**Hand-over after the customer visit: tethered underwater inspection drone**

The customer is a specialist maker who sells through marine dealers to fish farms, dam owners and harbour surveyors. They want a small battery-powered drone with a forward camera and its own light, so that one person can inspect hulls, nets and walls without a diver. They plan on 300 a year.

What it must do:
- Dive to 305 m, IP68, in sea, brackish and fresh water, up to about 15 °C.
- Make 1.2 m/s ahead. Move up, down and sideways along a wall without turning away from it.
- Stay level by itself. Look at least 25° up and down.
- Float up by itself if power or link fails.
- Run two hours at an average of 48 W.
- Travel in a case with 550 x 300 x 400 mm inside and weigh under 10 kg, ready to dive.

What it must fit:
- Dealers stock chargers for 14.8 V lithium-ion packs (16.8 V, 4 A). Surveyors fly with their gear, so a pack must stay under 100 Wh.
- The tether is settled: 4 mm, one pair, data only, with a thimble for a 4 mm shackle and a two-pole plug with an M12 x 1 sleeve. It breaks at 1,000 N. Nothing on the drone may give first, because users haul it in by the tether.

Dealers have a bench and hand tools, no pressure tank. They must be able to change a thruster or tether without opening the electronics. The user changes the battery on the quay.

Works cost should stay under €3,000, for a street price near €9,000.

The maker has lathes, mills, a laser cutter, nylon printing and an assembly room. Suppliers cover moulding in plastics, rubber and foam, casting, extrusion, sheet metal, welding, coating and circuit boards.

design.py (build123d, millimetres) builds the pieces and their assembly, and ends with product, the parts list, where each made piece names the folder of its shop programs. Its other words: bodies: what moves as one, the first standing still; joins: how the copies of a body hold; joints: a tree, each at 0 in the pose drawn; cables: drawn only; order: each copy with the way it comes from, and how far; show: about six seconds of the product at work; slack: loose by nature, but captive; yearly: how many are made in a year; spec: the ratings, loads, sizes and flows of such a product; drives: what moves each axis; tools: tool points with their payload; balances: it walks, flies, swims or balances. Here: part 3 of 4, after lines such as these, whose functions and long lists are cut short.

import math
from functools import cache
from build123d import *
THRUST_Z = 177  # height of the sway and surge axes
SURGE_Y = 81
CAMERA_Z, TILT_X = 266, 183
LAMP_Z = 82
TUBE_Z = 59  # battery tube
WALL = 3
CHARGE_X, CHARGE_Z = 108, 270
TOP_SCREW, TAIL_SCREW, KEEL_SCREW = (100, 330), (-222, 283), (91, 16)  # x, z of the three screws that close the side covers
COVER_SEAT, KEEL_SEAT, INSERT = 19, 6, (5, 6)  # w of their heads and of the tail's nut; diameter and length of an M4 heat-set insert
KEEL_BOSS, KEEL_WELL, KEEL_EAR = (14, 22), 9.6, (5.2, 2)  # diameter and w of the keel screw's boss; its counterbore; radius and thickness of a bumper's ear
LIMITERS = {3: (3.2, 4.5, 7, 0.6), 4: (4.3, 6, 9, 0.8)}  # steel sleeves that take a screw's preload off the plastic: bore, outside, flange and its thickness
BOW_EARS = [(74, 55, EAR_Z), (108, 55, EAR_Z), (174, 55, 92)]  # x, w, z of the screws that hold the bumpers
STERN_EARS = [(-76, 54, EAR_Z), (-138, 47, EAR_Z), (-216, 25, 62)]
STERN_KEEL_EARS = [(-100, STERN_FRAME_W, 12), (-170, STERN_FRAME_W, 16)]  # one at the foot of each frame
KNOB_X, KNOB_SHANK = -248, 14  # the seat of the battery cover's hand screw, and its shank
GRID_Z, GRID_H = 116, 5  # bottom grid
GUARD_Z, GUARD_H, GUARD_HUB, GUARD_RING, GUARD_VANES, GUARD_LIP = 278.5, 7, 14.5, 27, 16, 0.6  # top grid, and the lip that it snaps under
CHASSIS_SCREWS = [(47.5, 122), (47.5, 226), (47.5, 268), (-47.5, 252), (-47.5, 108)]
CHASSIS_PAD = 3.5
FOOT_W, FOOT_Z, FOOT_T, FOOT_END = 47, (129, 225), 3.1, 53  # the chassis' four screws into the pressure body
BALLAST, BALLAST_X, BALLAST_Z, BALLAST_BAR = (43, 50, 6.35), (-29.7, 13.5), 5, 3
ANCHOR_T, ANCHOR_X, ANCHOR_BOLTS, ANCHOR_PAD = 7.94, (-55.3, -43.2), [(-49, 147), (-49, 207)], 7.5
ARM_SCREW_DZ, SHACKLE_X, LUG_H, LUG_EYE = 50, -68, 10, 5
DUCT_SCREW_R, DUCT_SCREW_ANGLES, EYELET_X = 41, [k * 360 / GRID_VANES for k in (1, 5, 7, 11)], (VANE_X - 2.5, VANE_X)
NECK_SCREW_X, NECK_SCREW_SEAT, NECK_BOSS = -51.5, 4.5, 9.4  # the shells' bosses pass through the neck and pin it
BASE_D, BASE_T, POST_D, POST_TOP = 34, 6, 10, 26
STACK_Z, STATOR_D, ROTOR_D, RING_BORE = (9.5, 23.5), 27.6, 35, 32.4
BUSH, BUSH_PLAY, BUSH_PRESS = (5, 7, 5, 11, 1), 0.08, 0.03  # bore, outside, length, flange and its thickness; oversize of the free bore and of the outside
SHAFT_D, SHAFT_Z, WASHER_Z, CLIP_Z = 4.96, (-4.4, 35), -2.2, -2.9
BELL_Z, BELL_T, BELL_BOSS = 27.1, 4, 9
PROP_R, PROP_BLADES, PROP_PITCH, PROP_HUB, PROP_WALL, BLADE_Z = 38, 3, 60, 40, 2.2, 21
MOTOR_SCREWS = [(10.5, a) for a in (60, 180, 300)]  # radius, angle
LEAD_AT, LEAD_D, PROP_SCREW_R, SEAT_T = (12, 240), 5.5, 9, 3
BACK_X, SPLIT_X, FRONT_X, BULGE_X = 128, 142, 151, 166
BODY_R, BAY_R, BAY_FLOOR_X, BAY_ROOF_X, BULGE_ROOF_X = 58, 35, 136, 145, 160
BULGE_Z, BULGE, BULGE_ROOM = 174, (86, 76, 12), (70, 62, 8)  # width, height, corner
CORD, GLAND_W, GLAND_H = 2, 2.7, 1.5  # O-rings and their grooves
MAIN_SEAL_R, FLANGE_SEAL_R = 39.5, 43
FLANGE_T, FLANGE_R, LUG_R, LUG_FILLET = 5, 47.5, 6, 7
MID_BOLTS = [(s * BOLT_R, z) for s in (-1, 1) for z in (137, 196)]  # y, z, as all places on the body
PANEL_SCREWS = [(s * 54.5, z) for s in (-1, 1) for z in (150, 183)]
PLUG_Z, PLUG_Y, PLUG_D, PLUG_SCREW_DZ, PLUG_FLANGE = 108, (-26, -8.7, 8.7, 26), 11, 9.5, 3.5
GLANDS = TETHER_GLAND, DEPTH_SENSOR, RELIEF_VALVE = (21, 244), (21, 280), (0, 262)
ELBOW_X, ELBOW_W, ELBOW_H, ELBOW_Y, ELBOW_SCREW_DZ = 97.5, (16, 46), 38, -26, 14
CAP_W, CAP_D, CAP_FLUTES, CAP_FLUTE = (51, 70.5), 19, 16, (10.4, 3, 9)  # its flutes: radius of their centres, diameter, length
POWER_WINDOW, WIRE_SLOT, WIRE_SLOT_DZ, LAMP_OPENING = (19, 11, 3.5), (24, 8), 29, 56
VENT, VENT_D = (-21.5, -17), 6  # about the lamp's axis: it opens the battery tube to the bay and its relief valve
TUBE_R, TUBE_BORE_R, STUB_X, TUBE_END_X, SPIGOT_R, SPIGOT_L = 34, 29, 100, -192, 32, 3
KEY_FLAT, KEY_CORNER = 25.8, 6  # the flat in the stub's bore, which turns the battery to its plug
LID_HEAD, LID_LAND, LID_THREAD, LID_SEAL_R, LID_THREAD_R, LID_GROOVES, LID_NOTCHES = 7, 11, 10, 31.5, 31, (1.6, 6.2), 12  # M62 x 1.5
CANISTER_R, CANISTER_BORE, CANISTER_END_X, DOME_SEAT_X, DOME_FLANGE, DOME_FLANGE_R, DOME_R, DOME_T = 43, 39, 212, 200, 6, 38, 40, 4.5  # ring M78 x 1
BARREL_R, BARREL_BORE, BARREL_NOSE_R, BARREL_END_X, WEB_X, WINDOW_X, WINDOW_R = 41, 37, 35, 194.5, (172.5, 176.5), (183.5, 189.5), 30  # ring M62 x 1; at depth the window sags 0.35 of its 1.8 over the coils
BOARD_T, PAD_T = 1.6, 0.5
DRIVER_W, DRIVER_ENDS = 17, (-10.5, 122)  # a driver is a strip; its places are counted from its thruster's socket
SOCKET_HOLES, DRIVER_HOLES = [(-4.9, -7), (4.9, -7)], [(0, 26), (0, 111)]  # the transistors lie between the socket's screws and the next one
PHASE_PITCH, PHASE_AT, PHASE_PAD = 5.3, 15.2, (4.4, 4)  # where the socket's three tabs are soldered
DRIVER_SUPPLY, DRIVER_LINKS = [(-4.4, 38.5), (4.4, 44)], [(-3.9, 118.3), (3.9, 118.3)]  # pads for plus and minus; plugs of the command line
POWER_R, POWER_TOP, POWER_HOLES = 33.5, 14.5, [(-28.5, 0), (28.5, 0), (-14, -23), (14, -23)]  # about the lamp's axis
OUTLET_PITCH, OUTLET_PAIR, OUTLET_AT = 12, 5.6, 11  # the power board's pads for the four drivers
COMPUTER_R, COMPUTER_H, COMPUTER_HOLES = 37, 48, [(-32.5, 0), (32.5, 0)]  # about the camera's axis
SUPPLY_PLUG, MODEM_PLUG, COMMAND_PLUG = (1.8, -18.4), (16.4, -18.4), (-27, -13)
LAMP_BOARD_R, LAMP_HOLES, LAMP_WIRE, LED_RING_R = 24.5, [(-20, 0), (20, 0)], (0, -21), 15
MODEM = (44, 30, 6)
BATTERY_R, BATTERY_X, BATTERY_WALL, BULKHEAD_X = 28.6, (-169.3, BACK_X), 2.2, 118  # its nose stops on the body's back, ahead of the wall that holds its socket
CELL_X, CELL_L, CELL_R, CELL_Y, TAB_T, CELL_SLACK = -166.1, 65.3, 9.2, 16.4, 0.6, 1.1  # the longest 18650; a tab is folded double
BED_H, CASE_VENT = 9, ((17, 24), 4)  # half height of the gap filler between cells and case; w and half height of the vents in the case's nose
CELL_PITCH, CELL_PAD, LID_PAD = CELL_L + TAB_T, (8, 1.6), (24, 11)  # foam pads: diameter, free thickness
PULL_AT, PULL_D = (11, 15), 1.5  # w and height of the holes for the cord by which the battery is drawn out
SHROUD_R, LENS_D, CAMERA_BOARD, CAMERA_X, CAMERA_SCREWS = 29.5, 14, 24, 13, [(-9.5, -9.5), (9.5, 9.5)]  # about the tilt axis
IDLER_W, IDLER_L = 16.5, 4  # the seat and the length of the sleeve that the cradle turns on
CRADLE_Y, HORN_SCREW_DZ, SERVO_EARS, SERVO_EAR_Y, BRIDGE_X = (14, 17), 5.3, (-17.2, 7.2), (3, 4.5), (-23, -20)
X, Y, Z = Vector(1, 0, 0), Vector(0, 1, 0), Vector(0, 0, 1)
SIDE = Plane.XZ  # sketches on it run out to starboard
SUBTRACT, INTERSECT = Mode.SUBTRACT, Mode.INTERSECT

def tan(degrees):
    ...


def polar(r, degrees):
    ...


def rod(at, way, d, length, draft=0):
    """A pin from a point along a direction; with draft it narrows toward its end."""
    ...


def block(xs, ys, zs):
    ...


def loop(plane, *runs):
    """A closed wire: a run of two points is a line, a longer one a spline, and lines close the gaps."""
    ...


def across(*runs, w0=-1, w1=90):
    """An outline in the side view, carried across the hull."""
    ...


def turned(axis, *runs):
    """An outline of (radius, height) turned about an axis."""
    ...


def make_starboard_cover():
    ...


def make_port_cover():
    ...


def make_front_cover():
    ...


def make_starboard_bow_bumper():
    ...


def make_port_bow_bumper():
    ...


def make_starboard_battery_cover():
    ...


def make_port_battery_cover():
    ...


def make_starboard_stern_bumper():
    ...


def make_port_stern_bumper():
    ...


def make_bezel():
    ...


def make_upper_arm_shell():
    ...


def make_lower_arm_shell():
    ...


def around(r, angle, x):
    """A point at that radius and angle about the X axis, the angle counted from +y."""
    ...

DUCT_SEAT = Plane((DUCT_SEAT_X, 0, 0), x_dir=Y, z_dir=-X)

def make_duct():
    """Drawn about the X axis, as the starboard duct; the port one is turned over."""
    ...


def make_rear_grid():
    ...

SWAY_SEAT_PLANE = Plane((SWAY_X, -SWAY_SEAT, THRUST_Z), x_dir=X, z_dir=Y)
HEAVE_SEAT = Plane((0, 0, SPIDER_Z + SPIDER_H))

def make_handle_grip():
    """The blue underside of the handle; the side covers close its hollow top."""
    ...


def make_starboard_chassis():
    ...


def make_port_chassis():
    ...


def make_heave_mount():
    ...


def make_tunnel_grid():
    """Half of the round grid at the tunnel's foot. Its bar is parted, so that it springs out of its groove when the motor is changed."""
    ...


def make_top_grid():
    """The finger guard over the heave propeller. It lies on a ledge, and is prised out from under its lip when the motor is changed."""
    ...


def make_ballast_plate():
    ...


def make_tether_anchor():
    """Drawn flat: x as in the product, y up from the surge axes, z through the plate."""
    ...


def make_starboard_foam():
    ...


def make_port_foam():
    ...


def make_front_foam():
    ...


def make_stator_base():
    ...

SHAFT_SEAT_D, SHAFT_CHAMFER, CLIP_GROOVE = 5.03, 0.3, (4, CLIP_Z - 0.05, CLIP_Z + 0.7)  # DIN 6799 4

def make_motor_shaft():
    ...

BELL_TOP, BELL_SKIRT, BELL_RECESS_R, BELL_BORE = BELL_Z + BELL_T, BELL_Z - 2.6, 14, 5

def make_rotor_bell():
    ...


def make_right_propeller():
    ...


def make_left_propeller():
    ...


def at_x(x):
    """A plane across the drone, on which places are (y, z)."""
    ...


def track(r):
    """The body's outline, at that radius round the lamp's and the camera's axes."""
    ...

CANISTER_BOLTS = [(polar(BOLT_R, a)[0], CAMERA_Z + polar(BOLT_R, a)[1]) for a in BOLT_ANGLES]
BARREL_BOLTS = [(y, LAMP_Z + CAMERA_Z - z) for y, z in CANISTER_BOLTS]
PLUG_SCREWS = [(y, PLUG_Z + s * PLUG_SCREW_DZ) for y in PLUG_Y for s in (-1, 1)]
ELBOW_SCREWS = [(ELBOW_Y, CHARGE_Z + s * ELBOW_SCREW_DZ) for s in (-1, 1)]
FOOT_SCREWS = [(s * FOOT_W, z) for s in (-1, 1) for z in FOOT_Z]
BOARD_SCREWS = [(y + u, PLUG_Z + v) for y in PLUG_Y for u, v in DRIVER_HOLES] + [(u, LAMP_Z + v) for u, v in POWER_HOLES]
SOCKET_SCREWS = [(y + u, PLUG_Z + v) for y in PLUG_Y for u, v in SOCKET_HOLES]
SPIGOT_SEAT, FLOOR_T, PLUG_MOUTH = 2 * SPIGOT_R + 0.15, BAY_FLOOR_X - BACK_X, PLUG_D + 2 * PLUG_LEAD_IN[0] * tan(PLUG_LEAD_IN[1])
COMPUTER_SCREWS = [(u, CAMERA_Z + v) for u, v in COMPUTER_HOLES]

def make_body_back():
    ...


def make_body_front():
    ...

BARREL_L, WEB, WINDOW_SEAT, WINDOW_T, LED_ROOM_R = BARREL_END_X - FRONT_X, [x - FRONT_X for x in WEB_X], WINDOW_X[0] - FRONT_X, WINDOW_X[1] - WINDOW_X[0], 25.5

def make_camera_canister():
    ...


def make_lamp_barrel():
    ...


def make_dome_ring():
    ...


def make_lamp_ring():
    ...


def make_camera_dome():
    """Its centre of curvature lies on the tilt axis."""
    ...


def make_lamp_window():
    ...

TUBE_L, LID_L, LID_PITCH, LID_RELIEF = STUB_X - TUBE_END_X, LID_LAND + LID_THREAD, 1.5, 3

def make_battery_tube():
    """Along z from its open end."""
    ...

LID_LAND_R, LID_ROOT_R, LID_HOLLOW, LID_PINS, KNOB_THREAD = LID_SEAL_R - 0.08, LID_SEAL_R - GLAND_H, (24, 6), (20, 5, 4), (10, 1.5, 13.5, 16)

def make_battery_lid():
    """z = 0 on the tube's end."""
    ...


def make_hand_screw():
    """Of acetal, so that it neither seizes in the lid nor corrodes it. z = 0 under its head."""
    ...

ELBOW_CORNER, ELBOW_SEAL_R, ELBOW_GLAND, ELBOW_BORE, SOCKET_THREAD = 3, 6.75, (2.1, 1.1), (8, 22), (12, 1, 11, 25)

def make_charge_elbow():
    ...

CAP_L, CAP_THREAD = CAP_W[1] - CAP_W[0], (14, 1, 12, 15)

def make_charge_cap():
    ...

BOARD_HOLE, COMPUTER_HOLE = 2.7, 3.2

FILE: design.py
def board(outline, holes, d=BOARD_HOLE, thick=BOARD_T):
    with BuildPart() as part:
        with BuildSketch():
            add(outline)
            with Locations(holes):
                Circle(d / 2, mode=SUBTRACT)
        extrude(amount=thick)
    return part.part


def disc(r, below, above):
    """A round board, cut off straight below and above its centre."""
    with BuildSketch() as outline:
        Circle(r)
        with Locations((0, (above - below) / 2)):
            Rectangle(2 * r + 2, above + below, mode=INTERSECT)
    return outline.sketch


def make_driver_board(thick=BOARD_T):
    """Its thruster's socket passes through it."""
    with BuildSketch() as outline:
        with Locations((0, sum(DRIVER_ENDS) / 2)):
            RectangleRounded(DRIVER_W, DRIVER_ENDS[1] - DRIVER_ENDS[0], 1.5)
        Circle(PLUG_D / 2, mode=SUBTRACT)
    return board(outline.sketch, SOCKET_HOLES + DRIVER_HOLES, thick=thick)


def make_power_board():
    with BuildPart() as part:
        add(board(disc(POWER_R, POWER_R + 1, POWER_TOP), POWER_HOLES))
        add([rod((s * XT60_PINS[0] / 2, TUBE_Z - LAMP_Z, 0), Z, XT60_PINS[1], BOARD_T) for s in (-1, 1)], mode=SUBTRACT)
        add([rod((0, TUBE_Z - LAMP_Z + XT60_DATA[0], 0), Z, XT60_DATA[1], BOARD_T), rod((*VENT, 0), Z, VENT_D, BOARD_T)], mode=SUBTRACT)
    return part.part


def make_computer_board(thick=BOARD_T):
    return board(disc(COMPUTER_R, COMPUTER_H / 2, COMPUTER_H / 2), COMPUTER_HOLES, COMPUTER_HOLE, thick)


def make_lamp_board(thick=BOARD_T):
    return board(disc(LAMP_BOARD_R, 19.5, LAMP_BOARD_R + 1), LAMP_HOLES, thick=thick)


def make_computer_pad():
    return make_computer_board(PAD_T)


def make_lamp_pad():
    return make_lamp_board(PAD_T)


def make_driver_pad():
    return make_driver_board(PAD_T)


def make_power_pad():
    return board(disc(POWER_R, POWER_R + 1, POWER_TOP) - Pos(0, TUBE_Z - LAMP_Z) * RectangleRounded(*POWER_WINDOW) - Pos(VENT) * Circle(VENT_D / 2 + 0.5), POWER_HOLES, thick=PAD_T)


# ================================================================ battery and camera mount
XT60, XT60_PINS, XT60_DATA = (16, 8), (7.2, 4.5), (2.4, 1)  # AMASS XT60I: the plug's body; its poles' pitch and holes; height and hole of its data pin
CELL_RIBS = [CELL_X + k * CELL_PITCH + dx for k in range(4) for dx in (9, 56)]
END_RIB_X, SOCKET_FLOAT = CELL_X + 4 * CELL_PITCH + CELL_SLACK + 0.6, 0.3
NOSE_FLAT, NOSE_X = KEY_FLAT - (TUBE_BORE_R - BATTERY_R), STUB_X + SPIGOT_L - 2  # the flat on the battery's nose, and where it begins


def battery_shell(inset, keyed, xs=BATTERY_X):
    """Half a cylinder whose ends lean in by the draft, that much under the skin."""
    r, (x0, x1) = BATTERY_R - inset, xs
    rims = [Wire([Edge.make_three_point_arc((x, -r, 0), (x + lean, 0, r), (x, r, 0)), Edge.make_line((x, r, 0), (x, -r, 0))]) for x, lean in ((x0 + inset, 0.4), (x1 - inset, -0.4))]
    shell, flat, nose = Solid.make_loft(rims, ruled=True), NOSE_FLAT - inset, BATTERY_X[1]
    ramp = [(nose - 2.4, flat), (nose + 10, flat - 6.2)] if not inset else [(nose + 10, flat)]
    return shell.cut(across((NOSE_X - inset - 5, flat + 5), (NOSE_X - inset, flat), *ramp, (nose + 10, flat + 5), w0=-30, w1=30)) if keyed else shell


def battery_rooms(inset, keyed):
    """The room of the cells, and the skirt round the socket."""
    return [battery_shell(inset, keyed, (BATTERY_X[0], BULKHEAD_X)), battery_shell(inset, keyed, (BULKHEAD_X - BATTERY_WALL, BATTERY_X[1] + 5))]


def case_vents():
    """Notches in the seam: through the wall that holds the socket, and through the skirt."""
    (w0, w1), high = CASE_VENT
    notches = [(BULKHEAD_X - 1, (w0 + w1) / 2, 6, w1 - w0), (BATTERY_X[1], BATTERY_R - 1, 8, 6)]
    return [Solid.extrude_taper(Face.make_rect(long, wide, Plane((x, s * w, 0))), Z * high, 2) for x, w, long, wide in notches for s in (-1, 1)]


def battery_case(keyed):
    """A half, with its seam on z = 0."""
    w, h = XT60[0] / 2 + SOCKET_FLOAT, XT60[1] / 2 + SOCKET_FLOAT
    with BuildPart() as case:
        add(battery_shell(0, keyed))
        add(battery_rooms(BATTERY_WALL, keyed), mode=SUBTRACT)
        for x in CELL_RIBS + [END_RIB_X]:
            rib = Solid.make_loft([Wire.make_rect(t, 60, Plane((x, 0, z))) for z, t in ((0, 1.2), (30, 1.9))], ruled=True).intersect(battery_shell(1, keyed))[0]
            wire_way = block((x - 2, x + 2), (-4, 4), (0, 14))
            seats = [part for s in (-1, 1) for part in (rod((x - 2, s * CELL_Y, 0), X, 2 * CELL_R + 0.2, 4), block((x - 2, x + 2), (s * CELL_Y, s * BATTERY_R), (0, CELL_R + 0.1)))]
            add(rib.cut(*seats, wire_way) if x in CELL_RIBS else rib.cut(wire_way))
        add([block((BULKHEAD_X - 5, BULKHEAD_X + 1), (-w, w), (0, h)), *case_vents()], mode=SUBTRACT)
    return case.part


CORD_HOLES, CORD_HOLE = [(BATTERY_X[0], s * PULL_AT[0], PULL_AT[1]) for s in (-1, 1)], (PULL_D + 0.7, BATTERY_WALL + 1.5)  # diameter, depth


def make_battery_case():
    with BuildPart() as case:
        add(battery_case(False))
        add([rod(at, X, *CORD_HOLE) for at in CORD_HOLES], mode=SUBTRACT)
    return case.part


def make_keyed_battery_case():
    return battery_case(True)


def make_camera_bracket():
    """About the tilt axis. It bridges the computer board and holds the servo."""
    seat, (x0, x1) = FRONT_X + PAD_T + BOARD_T - TILT_X, BRIDGE_X
    with BuildPart() as bracket:
        with BuildSketch(at_x(x0)):
            SlotCenterToCenter(2 * COMPUTER_HOLES[1][0], 8)
        extrude(amount=x1 - x0)
        add([rod((seat, *at), X, 6.5, x0 - seat) for at in COMPUTER_HOLES] + [rod((0, -IDLER_W, 0), Y, 8, 5)])
        add([block((x0, 0), (1 - CRADLE_Y[0], SERVO_EAR_Y[0]), (-6.5, 6.5)), rod((0, 1 - CRADLE_Y[0], 0), Y, 20.4, CRADLE_Y[0] - 1 + SERVO_EAR_Y[0]).intersect(block((0, 11), (-20, 20), (-6.5, 6.5)))[0]])
        add([block((-15.2, 5.2), (-9.2, 10), (-4.5, 4.5)), rod((0, -IDLER_W, 0), Y, 1.7, 8), *(rod((seat, *at), X, 3.4, 12) for at in COMPUTER_HOLES)], mode=SUBTRACT)
        add([rod((x, SERVO_EAR_Y[0], 0), -Y, 1.7, 7) for x in SERVO_EARS] + [rod((-11, -5, -8), Z, 5, 5)], mode=SUBTRACT)
    return bracket.part


def ball(r):
    """A sphere with its poles on the X axis."""
    return Solid.make_sphere(r, Plane((0, 0, 0), x_dir=Z, z_dir=X))


def make_camera_cradle():
    """About the tilt axis: a black shroud round the lens, on two arms."""
    y0, y1 = CRADLE_Y
    with BuildPart() as cradle:
        add(ball(SHROUD_R).cut(ball(SHROUD_R - 1.6), block((-40, 4), (-40, 40), (-40, 40))))
        room = ball(SHROUD_R - 0.8)
        for y in (y0, y0 - y1 - IDLER_W - 0.5):
            add([block((0, 30), (y, y + y1 - y0), (-8, 8)).intersect(room)[0], rod((0, y, 0), Y, 16, y1 - y0)])
        add([rod((CAMERA_X + BOARD_T, *at), X, 5, 15).intersect(room)[0] for at in CAMERA_SCREWS])
        add([rod((20, 0, 0), X, LENS_D + 0.8, 12), rod((0, -IDLER_W, 0), -Y, 4.5, IDLER_L), *(rod((CAMERA_X, *at), X, 1.7, 8.5) for at in CAMERA_SCREWS)], mode=SUBTRACT)
        add([rod((0, y0, s * HORN_SCREW_DZ), Y, 2.3, 4) for s in (-1, 1)], mode=SUBTRACT)
    return cradle.part


# ================================================================ bought parts
SOCKET_HEADS = {2: (3.8, 1.5), 2.5: (4.5, 2), 3: (5.5, 2.5), 4: (7, 3)}  # ISO 4762: head, key
PAN_HEADS = {2.2: (4.2, 1.8), 2.9: (5.5, 2.4), 3: (5.6, 2.4), 4: (7.6, 2.2)}  # across, high


def hexagon(across_flats, z0, z1):
    return Solid.extrude(Face(loop(Plane.XY.offset(z0), *(polar(across_flats / math.sqrt(3), a) for a in range(0, 360, 60)))), Z * (z1 - z0))


def sleeve(bore, outside, z0, z1):
    return turned(Axis.Z, (bore / 2, z0), (outside / 2, z0), (outside / 2, z1), (bore / 2, z1))


def make_cap_screw(d, length):
    head, key = SOCKET_HEADS[d]
    with BuildPart() as screw:
        add(turned(Axis.Z, (0, -length), (0.38 * d, -length), (d / 2, 0.12 * d - length), (d / 2, 0), (head / 2, 0), (head / 2, 0.9 * d), (head / 2 - 0.1 * d, d), (0, d)))
        add(hexagon(key, 0.45 * d, d), mode=SUBTRACT)
    return screw.part


def make_pan_screw(d, length, pointed=False):
    head, high = PAN_HEADS[d]
    tip = [(0.1 * d, -length), (d / 2, 0.8 * d - length)] if pointed else [(0.38 * d, -length), (d / 2, 0.12 * d - length)]
    with BuildPart() as screw:
        add(turned(Axis.Z, (0, -length), *tip, (d / 2, 0), (head / 2, 0), [(head / 2, 0.3 * high), (0.42 * head, 0.72 * high), (0.27 * head, high)], (0, high)))
        add(hexagon(0.62 * d, 0.4 * high, high), mode=SUBTRACT)
    return screw.part


def make_lock_nut():
    """ISO 10511 M4."""
    with BuildPart() as nut:
        add([hexagon(7, 0, 3.2), turned(Axis.Z, (0, 3.2), (3.3, 3.2), (2.8, 5), (0, 5))])
        add(rod((0, 0, 0), Z, 4, 5), mode=SUBTRACT)
    return nut.part


def make_insert():
    return sleeve(4, INSERT[0], -INSERT[1], 0)


def make_limiter(d, length):
    """z = 0 under its flange."""
    bore, outside, flange, thick = LIMITERS[d]
    return turned(Axis.Z, (bore / 2, -length), (outside / 2 - 0.2, -length), (outside / 2, 0.4 - length), (outside / 2, 0), (flange / 2, 0), (flange / 2, thick), (bore / 2, thick))


def make_clip():
    with BuildPart() as clip:
        add(sleeve(CLIP_GROOVE[0], 9, 0, 0.7))
        add(block((0, 5), (-1.65, 1.65), (0, 1)), mode=SUBTRACT)
    return clip.part

def make_o_ring(bore, cord=CORD):
    with BuildPart() as seal:
        Torus((bore + cord) / 2, cord / 2)
    return seal.part


def make_main_seal():
    """A round O-ring as it lies in the body's groove."""
    path = track(MAIN_SEAL_R).wire()
    with BuildPart() as seal:
        with BuildSketch(Plane(path @ 0, z_dir=path % 0)):
            Circle(CORD / 2)
        sweep(path=path)
    return seal.part


def make_bush():
    """Pressed in, it leaves the shaft 0.09 of play."""
    bore, outside, length, flange, thick = BUSH
    inner, outer = (bore + BUSH_PLAY) / 2, (outside + BUSH_PRESS) / 2
    return turned(Axis.Z, (inner, -thick), (flange / 2, -thick), (flange / 2, 0), (outer, 0), (outer, length - thick - 0.3), (outer - 0.3, length - thick), (inner, length - thick))


def make_thrust_washer():
    """ISO 7089 M5."""
    return sleeve(5.3, 10, 0, 1)


STATOR_TEETH, MAGNETS, AIR_GAP, WINDING = 9, 12, 0.4, 2.1


def make_stator():
    """A lamination stack with its coils, potted."""
    z0, z1 = STACK_Z
    with BuildPart() as stator:
        add([sleeve(POST_D + 0.04, 14.4, z0, z1), sleeve(STATOR_D - 2.6, STATOR_D, z0, z1)])
        with BuildSketch(Plane.XY.offset(z0)):
            with PolarLocations(STATOR_D / 2, STATOR_TEETH, 180 / STATOR_TEETH):
                Rectangle(4, 1.6)
        extrude(amount=z1 - z0, mode=SUBTRACT)
        with BuildSketch(Plane.XY.offset(z0 - WINDING)):
            with PolarLocations(9.9, STATOR_TEETH):
                RectangleRounded(6, 4.8, 0.8)
        extrude(amount=z1 - z0 + 2 * WINDING)
    return stator.part


def make_magnet_ring():
    z0, z1 = STACK_Z
    with BuildPart() as rotor:
        add(sleeve(STATOR_D + 2 * AIR_GAP, RING_BORE, z0 - 0.5, z1 + 0.5))
        with BuildSketch():
            with PolarLocations(RING_BORE / 2, MAGNETS):
                Rectangle(6, 1.4)
        extrude(amount=BELL_Z, mode=SUBTRACT)
        add(sleeve(RING_BORE, ROTOR_D, z0 - 1, BELL_Z))
    return rotor.part


PLUG_TAIL, PLUG_NOSE, PLUG_GROOVE = 19, (7, 5), (8.7, -4.6, -2.6)  # potted tail; contacts; O-ring groove
SOCKET_PILOT, SOCKET_FLANGE, SOCKET_TOP = 1.5, 1.5, 6  # its depth in the plug's bore, the flange that is screwed down, its height over the floor


def make_thruster_plug():
    """Its flange lies on z = 0, its key points along -y."""
    r, (root, z0, z1), end = PLUG_D / 2 - 0.04, PLUG_GROOVE, SOCKET_PILOT + 0.2 - FLOOR_T
    with BuildPart() as plug:
        with BuildSketch():
            SlotCenterToCenter(2 * PLUG_SCREW_DZ, 7, rotation=90)
            Circle(7.5)
            with Locations((0, PLUG_SCREW_DZ), (0, -PLUG_SCREW_DZ)):
                Circle(1.7, mode=SUBTRACT)
        extrude(amount=PLUG_FLANGE)
        add(turned(Axis.Z, (0, -FLOOR_T - PLUG_NOSE[1]), (PLUG_NOSE[0] / 2, -FLOOR_T - PLUG_NOSE[1]), (PLUG_NOSE[0] / 2, end), (r - 0.4, end), (r, end + 0.7),
                   (r, z0), (root / 2, z0), (root / 2, z1), (r, z1), (r, PLUG_TAIL - 6), (4, PLUG_TAIL), (0, PLUG_TAIL)))
        add(block((-0.9, 0.9), (0, -4.2), (-FLOOR_T - PLUG_NOSE[1], end + 1)))
    return plug.part


def make_thruster_socket():
    """z = 0 on the bay's floor. Its barrel is piloted in the plug's bore; its flange and three tabs lie on the driver."""
    face, r, half = PAD_T + BOARD_T, PLUG_D / 2 - 0.03, DRIVER_W / 2 - 0.5
    tabs = PHASE_AT - PHASE_PAD[1] / 2 + 0.3
    with BuildPart() as socket:
        add(turned(Axis.Z, (0, -SOCKET_PILOT), (r - 0.3, -SOCKET_PILOT), (r, 0.3 - SOCKET_PILOT), (r, SOCKET_TOP), (0, SOCKET_TOP)))
        add([block((-half, half), (DRIVER_ENDS[0] + 0.5, 3), (face, face + SOCKET_FLANGE)), block((-half, half), (0, tabs + 1), (face + SOCKET_FLANGE, SOCKET_TOP - 0.5))])
        add([block((k * PHASE_PITCH - 1.8, k * PHASE_PITCH + 1.8), (tabs, tabs + PHASE_PAD[1] - 0.6), (face, face + 2)) for k in (-1, 0, 1)])
        add([rod((0, 0, PLUG_NOSE[1] + 0.2), -Z, PLUG_NOSE[0] + 0.1, 9), block((-1, 1), (0, -4.4), (-3, PLUG_NOSE[1] + 0.2))], mode=SUBTRACT)
        add([rod((*at, face), Z, BOARD_HOLE, SOCKET_FLANGE) for at in SOCKET_HOLES], mode=SUBTRACT)
    return socket.part


GLAND_SEAL, SOCKET_SEAL, CAP_SEAL = 11.5, 13.5, 15  # bores of O-rings with a cord of 1.5


def face_groove(bore, z):
    return sleeve(bore - 0.6, bore + 3.6, z, z + ELBOW_GLAND[1])


GLAND_HEAD, TETHER_NOSE, TETHER_PLUG_L = 6, (12, 1, 9), 24  # the tether's socket has a nose M12 x 1


def make_penetrator(tail, taper=6):
    """M10 x 1, with a groove for its O-ring; tail is the length of its neck."""
    with BuildPart() as part:
        add([rod((0, 0, 0), -Z, 10, FLOOR_T + 2), hexagon(16, 0, GLAND_HEAD), rod((0, 0, GLAND_HEAD), Z, TETHER_NOSE[0], tail, taper)])
        add(face_groove(GLAND_SEAL, 0), mode=SUBTRACT)
    return part.part


def make_tether_plug():
    """Moulded on the tether; its sleeve screws onto the socket's nose."""
    d, _, nose = TETHER_NOSE
    return turned(Axis.Z, (d / 2, 0), (7.5, 0), (7.5, nose + 3), (5, nose + 4), (3.2, TETHER_PLUG_L), (0, TETHER_PLUG_L), (0, nose), (d / 2, nose))


def make_charge_socket():
    """Its collar has an O-ring on each face: one seals it on the elbow, the other under the cap."""
    collar = CAP_W[0] - ELBOW_W[1]
    with BuildPart() as socket:
        add([rod((0, 0, 0), -Z, SOCKET_THREAD[0], 9), hexagon(20, 0, collar), rod((0, 0, collar), Z, CAP_THREAD[0], 10)])
        add([rod((0, 0, collar + 10), -Z, 10, 8), face_groove(SOCKET_SEAL, 0), face_groove(CAP_SEAL, collar - ELBOW_GLAND[1])], mode=SUBTRACT)
    return socket.part


XT60_L, XT60_NOSE, XT60_BEVEL = 16, (13.6, 6, 7), 1.8  # the plug's housing; the socket's nose; the bevels that mark the minus end, to port
XT60_FACE_X, XT60_GAP, XT60_BACK_X = BAY_FLOOR_X + PAD_T - XT60_L, 0.5, 109  # with the battery home, the plug's rim stays clear of the socket's shoulder


def xt60_body(x0, x1, w, h):
    a, b, c = w / 2, h / 2, XT60_BEVEL
    return Solid.extrude(Face(loop(at_x(x0), (-a, -b), (a - c, -b), (a, c - b), (a, b - c), (a - c, b), (-a, b))), X * (x1 - x0))


def make_battery_socket():
    """XT60I female, along x as it sits; it floats in the case's wall between two collars, and its nose has a lead-in."""
    (w, h), (a, b, deep), wall, face = XT60, XT60_NOSE, BULKHEAD_X - BATTERY_WALL - 0.2, XT60_FACE_X - XT60_GAP
    with BuildPart() as socket:
        add(xt60_body(face, face + deep, a, b))
        chamfer(faces().sort_by(Axis.X)[-1].edges(), 0.8)
        add([block((XT60_BACK_X, face), (-w / 2, w / 2), (-h / 2, h / 2)), *(block(xs, (-w / 2 - 2, w / 2 + 2), (-h / 2, h / 2)) for xs in ((wall - 2, wall), (BULKHEAD_X + 0.2, face)))])
    return socket.part


def make_battery_plug():
    """XT60I male, upright on the power board."""
    a, b, deep = XT60_NOSE
    with BuildPart() as plug:
        add(xt60_body(XT60_FACE_X, XT60_FACE_X + XT60_L, *XT60))
        add([rod((BAY_FLOOR_X, s * XT60_PINS[0] / 2, 0), X, XT60_PINS[1] - 0.2, 3) for s in (-1, 1)] + [rod((BAY_FLOOR_X, 0, XT60_DATA[0]), X, XT60_DATA[1] - 0.2, 3)])
        add(xt60_body(XT60_FACE_X, XT60_FACE_X + deep + 0.2, a + 0.1, b + 0.1), mode=SUBTRACT)
    return plug.part


def make_cell():
    return turned(Axis.Z, (0, 0), (8.8, 0), (CELL_R, 0.5), (CELL_R, CELL_L - 1.7), (8.8, CELL_L - 1.2), (3.3, CELL_L - 1.2), (3.3, CELL_L), (0, CELL_L))


def make_cell_tab():
    return block((-TAB_T, 0), (-CELL_Y - 4, CELL_Y + 4), (-4, 4))


def make_cell_bed():
    """Gap filler, as it lies between a row of cells and the case's wall."""
    with BuildPart() as bed:
        with BuildSketch(at_x(CELL_X)):
            Circle(BATTERY_R - BATTERY_WALL)
            with Locations((CELL_Y, 0)):
                Rectangle(BATTERY_R, 2 * BED_H, align=(Align.MIN, Align.CENTER), mode=INTERSECT)
                Circle(CELL_R, mode=SUBTRACT)
        extrude(amount=4 * CELL_PITCH - TAB_T)
    return bed.part


def make_foam_pad(d, thick):
    return rod((0, 0, 0), Z, d, thick)


BMS = (6, 44, 22)
BMS_X = END_RIB_X + 0.75


def make_protection_board():
    return block((0, BMS[0]), (-BMS[1] / 2, BMS[1] / 2), (-BMS[2] / 2, BMS[2] / 2))


def make_modem():
    return block((-MODEM[2], 0), (-MODEM[0] / 2, MODEM[0] / 2), (-MODEM[1] / 2, MODEM[1] / 2))


def make_servo():
    """About the tilt axis."""
    with BuildPart() as servo:
        add([block((-15, 5), (-9, 9), (-4.3, 4.3)), block((SERVO_EARS[0] - 2.3, SERVO_EARS[1] + 2.3), SERVO_EAR_Y, (-4.3, 4.3)), rod((0, 9, 0), Y, 8, 1.8)])
        add([rod((x, 0, 0), Y, 2.3, 6) for x in SERVO_EARS] + [rod((0, 7, 0), Y, 4, 5)], mode=SUBTRACT)
    return servo.part


def make_servo_horn():
    y = CRADLE_Y[0]
    with BuildPart() as horn:
        with BuildSketch(SIDE.offset(-y)):
            SlotCenterToCenter(2 * HORN_SCREW_DZ, 5, rotation=90)
            with Locations((0, HORN_SCREW_DZ), (0, -HORN_SCREW_DZ)):
                Circle(1, mode=SUBTRACT)  # M2
        extrude(amount=3)
        add(rod((0, 7.1, 0), Y, 3.94, 5))
    return horn.part


def make_camera_module():
    half = CAMERA_BOARD / 2
    with BuildPart() as camera:
        add(block((CAMERA_X, CAMERA_X + BOARD_T), (-half, half), (-half, half)))
        add(turned(Axis.X, (0, CAMERA_X), (LENS_D / 2, CAMERA_X), (LENS_D / 2, 30), (5.5, 30), [(5.5, 29.4), (3, 30.4), (0, 30.7)]))
        add([rod((CAMERA_X, *at), X, 2.3, BOARD_T) for at in CAMERA_SCREWS], mode=SUBTRACT)
    return camera.part


def make_idler_sleeve():
    return sleeve(2.4, 4.2, 0, IDLER_L)


SHACKLE_BAR, SHACKLE_LEG, SHACKLE_R = 4, 16, LUG_H / 2 + 2.3
THIMBLE_R, THIMBLE_BAR, THIMBLE_LEAN, THIMBLE_LEG = 9, 5, 20, 16
TETHER_D, GRIP_X, GRIP_D, GRIP_BANDS = 4, (-145, -117), 12, (-141, -134, -127)
THIMBLE_X = SHACKLE_X - SHACKLE_LEG - SHACKLE_R + (SHACKLE_BAR + THIMBLE_BAR) / 2 - THIMBLE_R  # the middle of its eye


def make_shackle():
    """About its pin, which stands upright."""
    with BuildPart() as shackle:
        with BuildLine():
            Line((0, 0, SHACKLE_R), (-SHACKLE_LEG, 0, SHACKLE_R))
            ThreePointArc((-SHACKLE_LEG, 0, SHACKLE_R), (-SHACKLE_LEG - SHACKLE_R, 0, 0), (-SHACKLE_LEG, 0, -SHACKLE_R))
            Line((-SHACKLE_LEG, 0, -SHACKLE_R), (0, 0, -SHACKLE_R))
        with BuildSketch(Plane.YZ):
            with Locations((0, SHACKLE_R)):
                Circle(SHACKLE_BAR / 2 - 0.05)
        sweep()
        add([rod((0, 0, s * SHACKLE_R - SHACKLE_BAR / 2), Z, 9, SHACKLE_BAR) for s in (-1, 1)])
        add(rod((0, 0, -12), Z, 4.2, 24), mode=SUBTRACT)
    return shackle.part


def make_thimble():
    """A heart thimble about the middle of its eye."""
    x, y = polar(THIMBLE_R, 90 + THIMBLE_LEAN)
    tip = (x - THIMBLE_LEG, y - THIMBLE_LEG * tan(THIMBLE_LEAN))
    with BuildPart() as thimble:
        with BuildLine():
            Line(tip, (x, y))
            ThreePointArc((x, y), (THIMBLE_R, 0), (x, -y))
            Line((x, -y), (tip[0], -tip[1]))
        with BuildSketch(Plane(tip, z_dir=Vector(x, y) - Vector(tip))):
            Circle(THIMBLE_BAR / 2)
        sweep()
    return thimble.part


def make_tether_grip():
    """It binds both legs of the tether behind the thimble; three bands stand out of its sleeve."""
    (x0, x1), r = GRIP_X, GRIP_D / 2
    bands = [p for x in GRIP_BANDS for p in ((r, x - 2.4), (r + 1.3, x - 1.6), (r + 1.3, x + 1.6), (r, x + 2.4))]
    with BuildPart() as grip:
        add(turned(Axis.X, (0, x0), (r - 0.5, x0), *bands, (r + 3, x1), (r + 2, x1), (r - 1, x1 - 8), (0, x1 - 8)))
        add([rod((x0, s * TETHER_D / 2, 0), X, TETHER_D + 0.2, x1 - x0) for s in (-1, 1)], mode=SUBTRACT)
    return grip.part


# ================================================================ places
def on(at, way, x_dir=None):
    """A place whose z points that way: a screw's head stands toward it."""
    return Plane(at, x_dir=x_dir, z_dir=way).location


def aft(x, y, z):
    return on((x, y, z), -X, -Y)


def ahead(x, y, z):
    return on((x, y, z), X, Y)


SIDES = (-1, 1)  # starboard, port
TURNED_OVER = Rot(180, 0, 0)
DUCTS = [Pos(0, -SURGE_Y, THRUST_Z), Pos(0, SURGE_Y, THRUST_Z) * TURNED_OVER]
THRUSTERS = ["starboard", "port", "heave", "sway"]
MOTORS = [duct * DUCT_SEAT.location for duct in DUCTS] + [HEAVE_SEAT.location, SWAY_SEAT_PLANE.location]
TILT, BATTERY = Pos(TILT_X, 0, CAMERA_Z), Pos(0, 0, TUBE_Z)
BOARD_X = BAY_FLOOR_X + PAD_T  # underside of the boards in the bay
ARM_LIMITER_L, KEEL_LIMITER_L = 3.2, KEEL_SEAT + KEEL_EAR[1]  # they stand on the tether's anchor and on the keel's insert
SEAL_LIFT, FACE_SEAL_LIFT = CORD / 2 - GLAND_H, 1.5 / 2 - ELBOW_GLAND[1]  # an O-ring's middle over the face that holds its groove

if __name__ == "__main__":
    base, shaft, bell, stator, magnets, bush, clip = make_stator_base(), make_motor_shaft(), make_rotor_bell(), make_stator(), make_magnet_ring(), make_bush(), make_clip()
    right_prop, left_prop, duct, rear_grid, tunnel_grid = make_right_propeller(), make_left_propeller(), make_duct(), make_rear_grid(), make_tunnel_grid()
    plug, socket, driver, driver_pad, washer, cell, tab, ballast = make_thruster_plug(), make_thruster_socket(), make_driver_board(), make_driver_pad(), make_thrust_washer(), make_cell(), make_cell_tab(), make_ballast_plate()
    m2x6, m25x6, m25x8, m3x6, m3x8, m3x10, m3x16, m3x35 = (make_cap_screw(*size) for size in ((2, 6), (2.5, 6), (2.5, 8), (3, 6), (3, 8), (3, 10), (3, 16), (3, 35)))
    m4x10, m4x16, m4x20, m4x25, m4x45 = (make_cap_screw(4, length) for length in (10, 16, 20, 25, 45))
    st22x6, st22x9, st29x9, st29x13, st29x16 = (make_pan_screw(*size, pointed=True) for size in ((2.2, 6.5), (2.2, 9.5), (2.9, 9.5), (2.9, 13), (2.9, 16)))
    panel_screw, arm_screw, lock_nut = make_pan_screw(3, 10), make_pan_screw(4, 12), make_lock_nut()
    insert, motor_limiter, arm_limiter, cell_bed = make_insert(), make_limiter(3, SEAT_T), make_limiter(4, ARM_LIMITER_L), make_cell_bed()
    flange_seal, lid_seal, plug_seal = make_o_ring(2 * FLANGE_SEAL_R - CORD), make_o_ring(2 * (LID_SEAL_R - GLAND_H)), make_o_ring(PLUG_GROOVE[0], 1.5)
    assembly = Compound(children=[
        Location() * make_body_back(),  # Body back-1
        on((TUBE_END_X, 0, TUBE_Z), X, Y) * make_battery_tube(),  # Battery tube-1
        Location() * make_body_front(),  # Body front-1
        ahead(SPLIT_X + SEAL_LIFT, 0, 0) * make_main_seal(),  # Main seal-1
        *[ahead(FRONT_X, *at) * m4x16 for at in MID_BOLTS],  # Body bolt
        *[ahead(FRONT_X + FLANGE_T, *at) * m4x20 for at in CANISTER_BOLTS + BARREL_BOLTS],  # Flange bolt
        *[ahead(FRONT_X + SEAL_LIFT, 0, z) * flange_seal for z in (CAMERA_Z, LAMP_Z)],  # Flange seal

        *[ahead(BAY_FLOOR_X, y, PLUG_Z) * driver_pad for y in PLUG_Y],  # Driver pad
        *[ahead(BOARD_X, y, PLUG_Z) * driver for y in PLUG_Y],  # Driver board
        ahead(BAY_FLOOR_X, 0, LAMP_Z) * make_power_pad(),  # Power pad-1
        ahead(BOARD_X, 0, LAMP_Z) * make_power_board(),  # Power board-1
        BATTERY * make_battery_plug(),  # Battery plug-1
        *[ahead(BOARD_X + BOARD_T, *at) * m25x6 for at in BOARD_SCREWS],  # Board screw
        Pos(BULGE_ROOF_X, 0, BULGE_Z) * make_modem(),  # Tether modem-1
        ahead(FRONT_X, 0, CAMERA_Z) * make_computer_pad(),  # Computer pad-1
        ahead(FRONT_X + PAD_T, 0, CAMERA_Z) * make_computer_board(),  # Computer board-1

        *[ahead(BAY_FLOOR_X, y, PLUG_Z) * socket for y in PLUG_Y],  # Thruster socket
        *[ahead(BOARD_X + BOARD_T + SOCKET_FLANGE, *at) * m25x8 for at in SOCKET_SCREWS],  # Socket screw
        *[aft(BACK_X, y, PLUG_Z) * plug for y in PLUG_Y],  # Thruster plug
        *[aft(BACK_X - sum(PLUG_GROOVE[1:]) / 2, y, PLUG_Z) * plug_seal for y in PLUG_Y],  # Plug seal
        *[aft(BACK_X - PLUG_FLANGE, *at) * m3x8 for at in PLUG_SCREWS],  # Plug screw
        aft(BACK_X, *TETHER_GLAND) * make_penetrator(TETHER_NOSE[2], 0),  # Tether penetrator-1
        aft(BACK_X - GLAND_HEAD, *TETHER_GLAND) * make_tether_plug(),  # Tether plug-1
        aft(BACK_X, *DEPTH_SENSOR) * make_penetrator(4),  # Depth sensor-1
        aft(BACK_X, *RELIEF_VALVE) * make_penetrator(12, 0),  # Relief valve-1
        *[aft(BACK_X + FACE_SEAL_LIFT, *at) * make_o_ring(GLAND_SEAL, 1.5) for at in GLANDS],  # Gland seal
        Location() * make_charge_elbow(),  # Charge elbow-1
        aft(BACK_X + FACE_SEAL_LIFT, ELBOW_Y, CHARGE_Z) * make_o_ring(2 * ELBOW_SEAL_R - 1.5, 1.5),  # Elbow seal-1
        *[aft(ELBOW_X, *at) * m3x35 for at in ELBOW_SCREWS],  # Elbow screw
        on((CHARGE_X, -ELBOW_W[1], CHARGE_Z), -Y) * make_charge_socket(),  # Charge socket-1
        on((CHARGE_X, FACE_SEAL_LIFT - ELBOW_W[1], CHARGE_Z), -Y) * make_o_ring(SOCKET_SEAL, 1.5),  # Socket seal-1
        on((CHARGE_X, -FACE_SEAL_LIFT - CAP_W[0], CHARGE_Z), -Y) * make_o_ring(CAP_SEAL, 1.5),  # Cap seal-1
        on((CHARGE_X, -CAP_W[0], CHARGE_Z), -Y) * make_charge_cap(),  # Charge cap-1

        TILT * make_camera_bracket(),  # Camera bracket-1
        *[ahead(TILT_X + BRIDGE_X[1], *at) * m3x16 for at in COMPUTER_SCREWS],  # Bracket screw
        TILT * make_servo(),  # Tilt servo-1
        TILT * make_servo_horn(),  # Servo horn-1
        *[TILT * on((x, SERVO_EAR_Y[1], 0), Y) * st22x6 for x in SERVO_EARS],  # Servo screw
        TILT * make_camera_cradle(),  # Camera cradle-1
        TILT * make_camera_module(),  # Camera module-1
        *[TILT * aft(CAMERA_X, *at) * st22x6 for at in CAMERA_SCREWS],  # Camera screw
        *[TILT * on((0, CRADLE_Y[1], s * HORN_SCREW_DZ), Y) * m2x6 for s in SIDES],  # Horn screw
        TILT * on((0, -IDLER_W, 0), -Y) * make_idler_sleeve(),  # Idler sleeve-1
        TILT * on((0, -IDLER_W - IDLER_L, 0), -Y) * st22x9,  # Idler screw-1
        ahead(FRONT_X, 0, CAMERA_Z) * make_camera_canister(),  # Camera canister-1
        ahead(DOME_SEAT_X + DOME_FLANGE / 2 - 0.4, 0, CAMERA_Z) * make_o_ring(2 * (DOME_FLANGE_R + GLAND_H - CORD)),  # Dome seal-1
        ahead(DOME_SEAT_X, 0, CAMERA_Z) * make_camera_dome(),  # Camera dome-1
        ahead(DOME_SEAT_X + DOME_FLANGE, 0, CAMERA_Z) * make_dome_ring(),  # Dome ring-1
        Location() * make_bezel(),  # Bezel-1

        on((FRONT_X, 0, LAMP_Z), X, -Y) * make_lamp_barrel(),  # Lamp barrel-1
        ahead(WEB_X[1], 0, LAMP_Z) * make_lamp_pad(),  # Lamp pad-1
        ahead(WEB_X[1] + PAD_T, 0, LAMP_Z) * make_lamp_board(),  # Lamp board-1
        *[ahead(WEB_X[1] + PAD_T + BOARD_T, y, LAMP_Z + z) * m25x6 for y, z in LAMP_HOLES],  # Lamp screw
        ahead(WINDOW_X[0] + WINDOW_T / 2 - 0.4, 0, LAMP_Z) * make_o_ring(2 * (WINDOW_R + GLAND_H - CORD)),  # Window seal-1
        ahead(WINDOW_X[0], 0, LAMP_Z) * make_lamp_window(),  # Lamp window-1
        ahead(WINDOW_X[1], 0, LAMP_Z) * make_lamp_ring(),  # Lamp ring-1

        *[motor * base for motor in MOTORS],  # Stator base
        *[motor * stator for motor in MOTORS],  # Stator
        *[motor * place * bush for motor in MOTORS for place in (Location(), Pos(0, 0, POST_TOP) * TURNED_OVER)],  # Motor bush
        *[motor * shaft for motor in MOTORS],  # Motor shaft
        *[motor * bell for motor in MOTORS],  # Rotor bell
        *[motor * magnets for motor in MOTORS],  # Magnet ring
        *[motor * Pos(0, 0, WASHER_Z) * washer for motor in MOTORS],  # Thrust washer
        *[motor * Pos(0, 0, CLIP_Z) * clip for motor in MOTORS],  # Shaft clip
        *[motor * right_prop for motor in MOTORS[::2]],  # Right propeller
        *[motor * left_prop for motor in MOTORS[1::2]],  # Left propeller
        *[motor * Pos(s * PROP_SCREW_R, 0, BELL_TOP + PROP_WALL) * m3x6 for motor in MOTORS for s in SIDES],  # Propeller screw
        *[motor * on((*polar(*at), -SEAT_T), -Z) * motor_limiter for motor in MOTORS for at in MOTOR_SCREWS],  # Motor limiter
        *[motor * on((*polar(*at), -SEAT_T - LIMITERS[3][3]), -Z) * m3x10 for motor in MOTORS for at in MOTOR_SCREWS],  # Motor screw

        Location() * make_starboard_chassis(),  # Starboard chassis-1
        Location() * make_port_chassis(),  # Port chassis-1
        Location() * make_handle_grip(),  # Handle grip-1
        HEAVE_SEAT.location * make_heave_mount(),  # Heave mount-1
        *[Pos(0, 0, GRID_Z) * Rot(0, 0, turn) * tunnel_grid for turn in (0, 180)],  # Tunnel grid
        Pos(0, 0, GUARD_Z) * make_top_grid(),  # Top grid-1
        *[on((x, CHASSIS_PAD, z), Y) * st29x13 for x, z in CHASSIS_SCREWS],  # Chassis screw
        *[aft(BACK_X - FOOT_T, *at) * m4x10 for at in FOOT_SCREWS],  # Foot screw
        on((0, ANCHOR_T / 2, THRUST_Z), -Y, X) * make_tether_anchor(),  # Tether anchor-1
        *[on((x, ANCHOR_PAD, z), Y) * m4x25 for x, z in ANCHOR_BOLTS],  # Anchor bolt
        *[on((x, -ANCHOR_PAD, z), -Y, Z) * lock_nut for x, z in ANCHOR_BOLTS],  # Anchor nut
        *[Pos(x, 0, BALLAST_Z) * ballast for x in BALLAST_X],  # Ballast plate

        Pos(0, 0, THRUST_Z) * make_upper_arm_shell(),  # Upper arm shell-1
        Pos(0, 0, THRUST_Z) * TURNED_OVER * make_lower_arm_shell(),  # Lower arm shell-1
        *[place * duct for place in DUCTS],  # Duct
        *[place * rear_grid for place in DUCTS],  # Rear grid
        *[place * on(around(DUCT_SCREW_R, a, EYELET_X[0]), -X) * st22x9 for place in DUCTS for a in DUCT_SCREW_ANGLES],  # Grid screw
        *[on((NECK_SCREW_X, s * SURGE_Y, THRUST_Z - NECK_SCREW_SEAT), -Z) * st29x16 for s in SIDES],  # Duct screw
        *[aft(ANCHOR_X[0] - ARM_LIMITER_L, 0, THRUST_Z + s * ARM_SCREW_DZ) * arm_limiter for s in SIDES],  # Arm limiter
        *[aft(ANCHOR_X[0] - ARM_LIMITER_L - LIMITERS[4][3], 0, THRUST_Z + s * ARM_SCREW_DZ) * arm_screw for s in SIDES],  # Arm screw
        Pos(SHACKLE_X, 0, THRUST_Z) * make_shackle(),  # Shackle-1
        Pos(SHACKLE_X, 0, THRUST_Z + SHACKLE_R + SHACKLE_BAR / 2) * m4x25,  # Shackle screw-1
        on((SHACKLE_X, 0, THRUST_Z - SHACKLE_R - SHACKLE_BAR / 2), -Z, Y) * lock_nut,  # Shackle nut-1
        Pos(THIMBLE_X, 0, THRUST_Z) * make_thimble(),  # Thimble-1
        Pos(0, 0, THRUST_Z) * make_tether_grip(),  # Tether grip-1

        Location() * make_front_foam(),  # Front foam-1
        Location() * make_front_cover(),  # Front cover-1
        *[ahead(FRONT_X + WALL, *at) * panel_screw for at in PANEL_SCREWS],  # Front cover screw
        Location() * make_starboard_foam(),  # Starboard foam-1
        Location() * make_port_foam(),  # Port foam-1
        Location() * make_starboard_cover(),  # Starboard cover-1
        Location() * make_port_cover(),  # Port cover-1
        Location() * make_starboard_bow_bumper(),  # Starboard bow bumper-1
        Location() * make_port_bow_bumper(),  # Port bow bumper-1
        *[on((x, s * (w - WALL), z), -Y * s) * st29x9 for s in SIDES for x, w, z in BOW_EARS + STERN_EARS + STERN_KEEL_EARS],  # Bumper screw
        *[on((x, -w, z), Y) * insert for (x, z), w in ((TOP_SCREW, 0), (KEEL_SCREW, KEEL_EAR[1]))],  # Cover insert
        on((TOP_SCREW[0], COVER_SEAT, TOP_SCREW[1]), Y) * m4x25,  # Top screw-1
        on((TAIL_SCREW[0], COVER_SEAT, TAIL_SCREW[1]), Y) * m4x45,  # Tail screw-1
        on((TAIL_SCREW[0], -COVER_SEAT, TAIL_SCREW[1]), -Y, X) * lock_nut,  # Cover nut-1
        on((KEEL_SCREW[0], KEEL_SEAT, KEEL_SCREW[1]), Y) * make_limiter(4, KEEL_LIMITER_L),  # Keel limiter-1
        on((KEEL_SCREW[0], KEEL_SEAT + LIMITERS[4][3], KEEL_SCREW[1]), Y) * m4x16,  # Keel screw-1

        BATTERY * TURNED_OVER * make_keyed_battery_case(),  # Keyed battery case-1
        BATTERY * make_battery_case(),  # Battery case-1
        *[ahead(CELL_X + k * CELL_PITCH, s * CELL_Y, TUBE_Z) * cell for k in range(4) for s in SIDES],  # Cell
        *[Pos(CELL_X + k * CELL_PITCH, 0, TUBE_Z) * tab for k in range(5)],  # Cell tab
        *[ahead(CELL_X + 4 * CELL_PITCH, s * CELL_Y, TUBE_Z) * make_foam_pad(*CELL_PAD) for s in SIDES],  # Cell pad
        *[BATTERY * turn * cell_bed for turn in (Location(), TURNED_OVER)],  # Cell bed
        Pos(BMS_X, 0, TUBE_Z) * make_protection_board(),  # Protection board-1
        BATTERY * make_battery_socket(),  # Battery socket-1
        ahead(TUBE_END_X, 0, TUBE_Z) * make_battery_lid(),  # Battery lid-1
        ahead(TUBE_END_X + LID_L - LID_HOLLOW[1], 0, TUBE_Z) * make_foam_pad(*LID_PAD),  # Lid pad-1
        *[ahead(TUBE_END_X + z + GLAND_W / 2, 0, TUBE_Z) * lid_seal for z in LID_GROOVES],  # Lid seal
        Location() * make_starboard_battery_cover(),  # Starboard battery cover-1
        Location() * make_port_battery_cover(),  # Port battery cover-1
        Location() * make_starboard_stern_bumper(),  # Starboard stern bumper-1
        Location() * make_port_stern_bumper(),  # Port stern bumper-1
        aft(KNOB_X, 0, TUBE_Z) * make_hand_screw(),  # Hand screw-1
    ])


# ================================================================ the product
WHITE, BLUE, BLACK, BARE = "#ecebee plastic", "#1d3557 plastic", "black plastic", "aluminium"
ALLOY, STAINLESS = "aluminium 6061-T6", "stainless steel 316"
FORE, AFT, PORT, STBD, UP, DOWN = (tuple(way) for way in (X, -X, Y, -Y, Z, -Z))


def made(name, material, finish, **more):
    return {name: {"folder": name.lower().replace(" ", "_"), "material": material, "finish": finish, **more}}


def unit(what, material, finish, grams, **more):
    return {"bought": what, "material": material, "finish": finish, "grams": grams, **more}


def screw(size):
    return {"bought": size, "material": STAINLESS, "finish": "stainless steel"}


def limiter(d, length, grams, kind="knurled"):
    bore, outside, flange, _ = LIMITERS[d]
    return unit(f"{kind} compression limiter {bore:g} x {outside:g} x {length:g} with flange {flange:g}", STAINLESS, "stainless steel", grams)


def o_ring(bore, cord=CORD):
    return {"bought": f"ORING {bore:g}x{cord:g}", "material": "rubber NBR", "finish": "black rubber"}

def thread(male, d, pitch, z0, z1):
    return {"male": male, "d": d, "pitch": pitch, "from": [0, 0, z0], "to": [0, 0, z1]}


def copies(name, *numbers):
    return [f"{name}-{k}" for k in numbers]


def first(name, count):
    return copies(name, *range(1, count + 1))


def put(names, way=None, travel=40, **more):
    return {"put": names if isinstance(names, list) else [names], **({"from": list(way), "travel": travel} if way else {}), **more}


def group(name, *steps):
    return {"group": name, "steps": list(steps)}


def propeller_of(k):
    return f"{'Right' if k % 2 else 'Left'} propeller-{(k + 1) // 2}"


def rotor_of(k):
    return [f"{name}-{k}" for name in ("Rotor bell", "Motor shaft", "Magnet ring", "Thrust washer", "Shaft clip")] + [propeller_of(k), *copies("Propeller screw", 2 * k - 1, 2 * k)]


def motor_ways(k):
    """Out of a motor's seat, into it, and across it."""
    plane = Plane(MOTORS[k - 1])
    return [tuple(round(v) for v in way) for way in (plane.z_dir, -plane.z_dir, -plane.x_dir)]


def motor_steps(k):
    out, back, side = motor_ways(k)
    return [group(f"rotor {k}", put(f"Rotor bell-{k}"), put(f"Motor shaft-{k}", out, 45), put(f"Magnet ring-{k}", back, 25)),
            group(f"motor {k}", put(f"Stator base-{k}"), put(f"Motor bush-{2 * k - 1}", back, 10), put(f"Stator-{k}", out, 25), put(f"Motor bush-{2 * k}", out, 10),
                  put(f"@rotor {k}", out, 45), put(f"Thrust washer-{k}", back, 10), put(f"Shaft clip-{k}", side, 25), put(propeller_of(k), out, 35), put(copies("Propeller screw", 2 * k - 1, 2 * k), out, 12))]


def motor_in(k):
    out, back, _ = motor_ways(k)
    three = range(3 * k - 2, 3 * k + 1)
    return [put(copies("Motor limiter", *three), back, 50), put(f"@motor {k}", out, 100), put(copies("Motor screw", *three), back, 50)]


def cover_steps(side, way, n):
    """The covers of one side, each with its bumper."""
    inward, low, bow = tuple(-v for v in way), side.lower(), len(BOW_EARS)
    count = bow + len(STERN_EARS + STERN_KEEL_EARS)
    screws = copies("Bumper screw", *range(n * count + 1, (n + 1) * count + 1))
    return [group(f"{low} cover", put(f"{side} cover-1"), *([put(first("Cover insert", 2), inward, 12)] if side == "Starboard" else []),
                  put(f"{side} bow bumper-1", DOWN, 140), put(screws[:bow], inward, 20), put(f"{side} foam-1", inward, 70)),
            group(f"{low} battery cover", put(f"{side} battery cover-1"), put(f"{side} stern bumper-1", DOWN, 80), put(screws[bow:], inward, 20))]


def cable(d, finish, *points, held=None):
    """A cable through points of the frame; a point may name another body first. Held gives its direction at some of them."""
    bodies = [p[0] if isinstance(p[0], str) else "frame" for p in points]
    at = [Vector(p[-3:]) for p in points]
    legs = [sorted((p - a, b - p), key=abs) for a, p, b in zip(at[:1] + at, at, at[1:] + at[-1:])]
    ways = [long if abs(long) > 2.2 * abs(short) else long.normalized() + short.normalized() for short, long in legs]  # a long run stays straight
    for k, way in (held or {}).items():
        ways[k] = Vector(way)
    return {"d": d, "finish": finish, "through": [[body, [round(v, 1) for v in p], [round(v, 2) for v in way.normalized()]] for body, p, way in zip(bodies, at, ways)]}


def motor_lead(k, y, *between):
    """From a motor's winding to its plug."""
    start = [tuple((MOTORS[k - 1] * Pos(*polar(*LEAD_AT), z)).position) for z in (STACK_Z[0] - WINDING, -SEAT_T - 3)]
    return cable(LEAD_D, "black rubber", *start, *between, (BACK_X - PLUG_TAIL - 3, y, PLUG_Z), (BACK_X - PLUG_TAIL, y, PLUG_Z), held={1: motor_ways(k)[1], -2: X})


def arm_way(s, z):
    """Through a duct's neck, outboard of the bosses that pin it, along the arm and under the sway tunnel."""
    dz = z - THRUST_Z
    return [(-66, s * 89.5, THRUST_Z + 0.6 * dz), (-50, s * 90, THRUST_Z + 0.3 * dz), (-30, s * 81, THRUST_Z), (-8, s * 63, THRUST_Z), (15, s * 51, 170), (27, s * 49.5, 156), (34, s * 49.5, 136), (48, s * 47, 119), (72, s * 36, 110)]


TETHER_EYE = [(THIMBLE_X + x, y, THRUST_Z) for x, y in (polar(THIMBLE_R + (THIMBLE_BAR + TETHER_D) / 2, a) for a in range(-110, 111, 55))]
TETHER = [(-466, 0, 419), (-397, 0, 318), (-317, 0, 232), (-223, -1, 184), (GRIP_X[0] - 10, -2, THRUST_Z), (GRIP_X[0], -2, THRUST_Z), (GRIP_X[1] - 6, -2, THRUST_Z), (GRIP_X[1] + 2, -7, THRUST_Z), *TETHER_EYE,
          (GRIP_X[1] + 2, 7, THRUST_Z), (GRIP_X[1] - 6, 2, THRUST_Z), (GRIP_X[0], 2, THRUST_Z), (-163, 4, 179), (-177, 5, 193), (-163, 5, 209), (-134, 5, 212), (-100, 7, 212), (-74, 9, 213.5), (-59.5, 12, 221.6),
          (-45, 30, 227), (-10, 48, 229), (40, 40, 229), (66, 27, 232), (84, TETHER_GLAND[0], 242), (BACK_X - GLAND_HEAD - TETHER_PLUG_L, *TETHER_GLAND)]
TOP_X, WIRE_X, PLUG_H = BOARD_X + BOARD_T, BAY_ROOF_X - 1.25, 3.4  # the boards' faces in the bay, the wires over them, and the height of a board's plug
COMPUTER_X = FRONT_X + PAD_T + BOARD_T + PLUG_H
RED, DARK, GREY = "red plastic", "black rubber", "grey plastic"


def bay_wire(d, finish, start, end):
    """It arches over the boards from one (y, z) to another."""
    a, b = Vector(WIRE_X, *start), Vector(WIRE_X, *end)
    way = (b - a).normalized()
    return cable(d, finish, (TOP_X, *start), tuple(a + way * 7), tuple(b - way * 7), (TOP_X, *end), held={0: way + X * 4.5, -1: way - X * 4.5})


def driver_supply(k):
    """From the power board's pads over the thruster's socket to the driver's pads: 1.5 mm2 in PTFE."""
    return [bay_wire(2.2, finish, ((k - 1.5) * OUTLET_PITCH + s * OUTLET_PAIR / 2, LAMP_Z + OUTLET_AT), (PLUG_Y[k] + u, PLUG_Z + v)) for s, finish, (u, v) in zip(SIDES, (RED, DARK), DRIVER_SUPPLY)]


def command_links():
    """The serial line from the computer board to the first driver, and on from each driver to the next."""
    plugs, x, z = [y + u for y in PLUG_Y for u, _ in DRIVER_LINKS], TOP_X + 1.5, PLUG_Z + DRIVER_ENDS[1]
    start = cable(1.4, GREY, on_computer(COMMAND_PLUG), (162, -23, 249), (160, -13, 241), (154, -8, LOW_SLOT), (146, -9, LOW_SLOT + 1), (141, -15, 242), (x, -25, 240), (x, plugs[0], z), held={-1: -Z})
    return [start, *(cable(1.4, GREY, (x, a, z), (x, (a + b) / 2, z + (b - a) / 2), (x, b, z), held={0: Z, -1: -Z}) for a, b in zip(plugs[1::2], plugs[2::2]))]


def on_computer(place):
    return COMPUTER_X, place[0], CAMERA_Z + place[1]


def on_power(place, high=PLUG_H):
    return TOP_X + high, place[0], LAMP_Z + place[1]
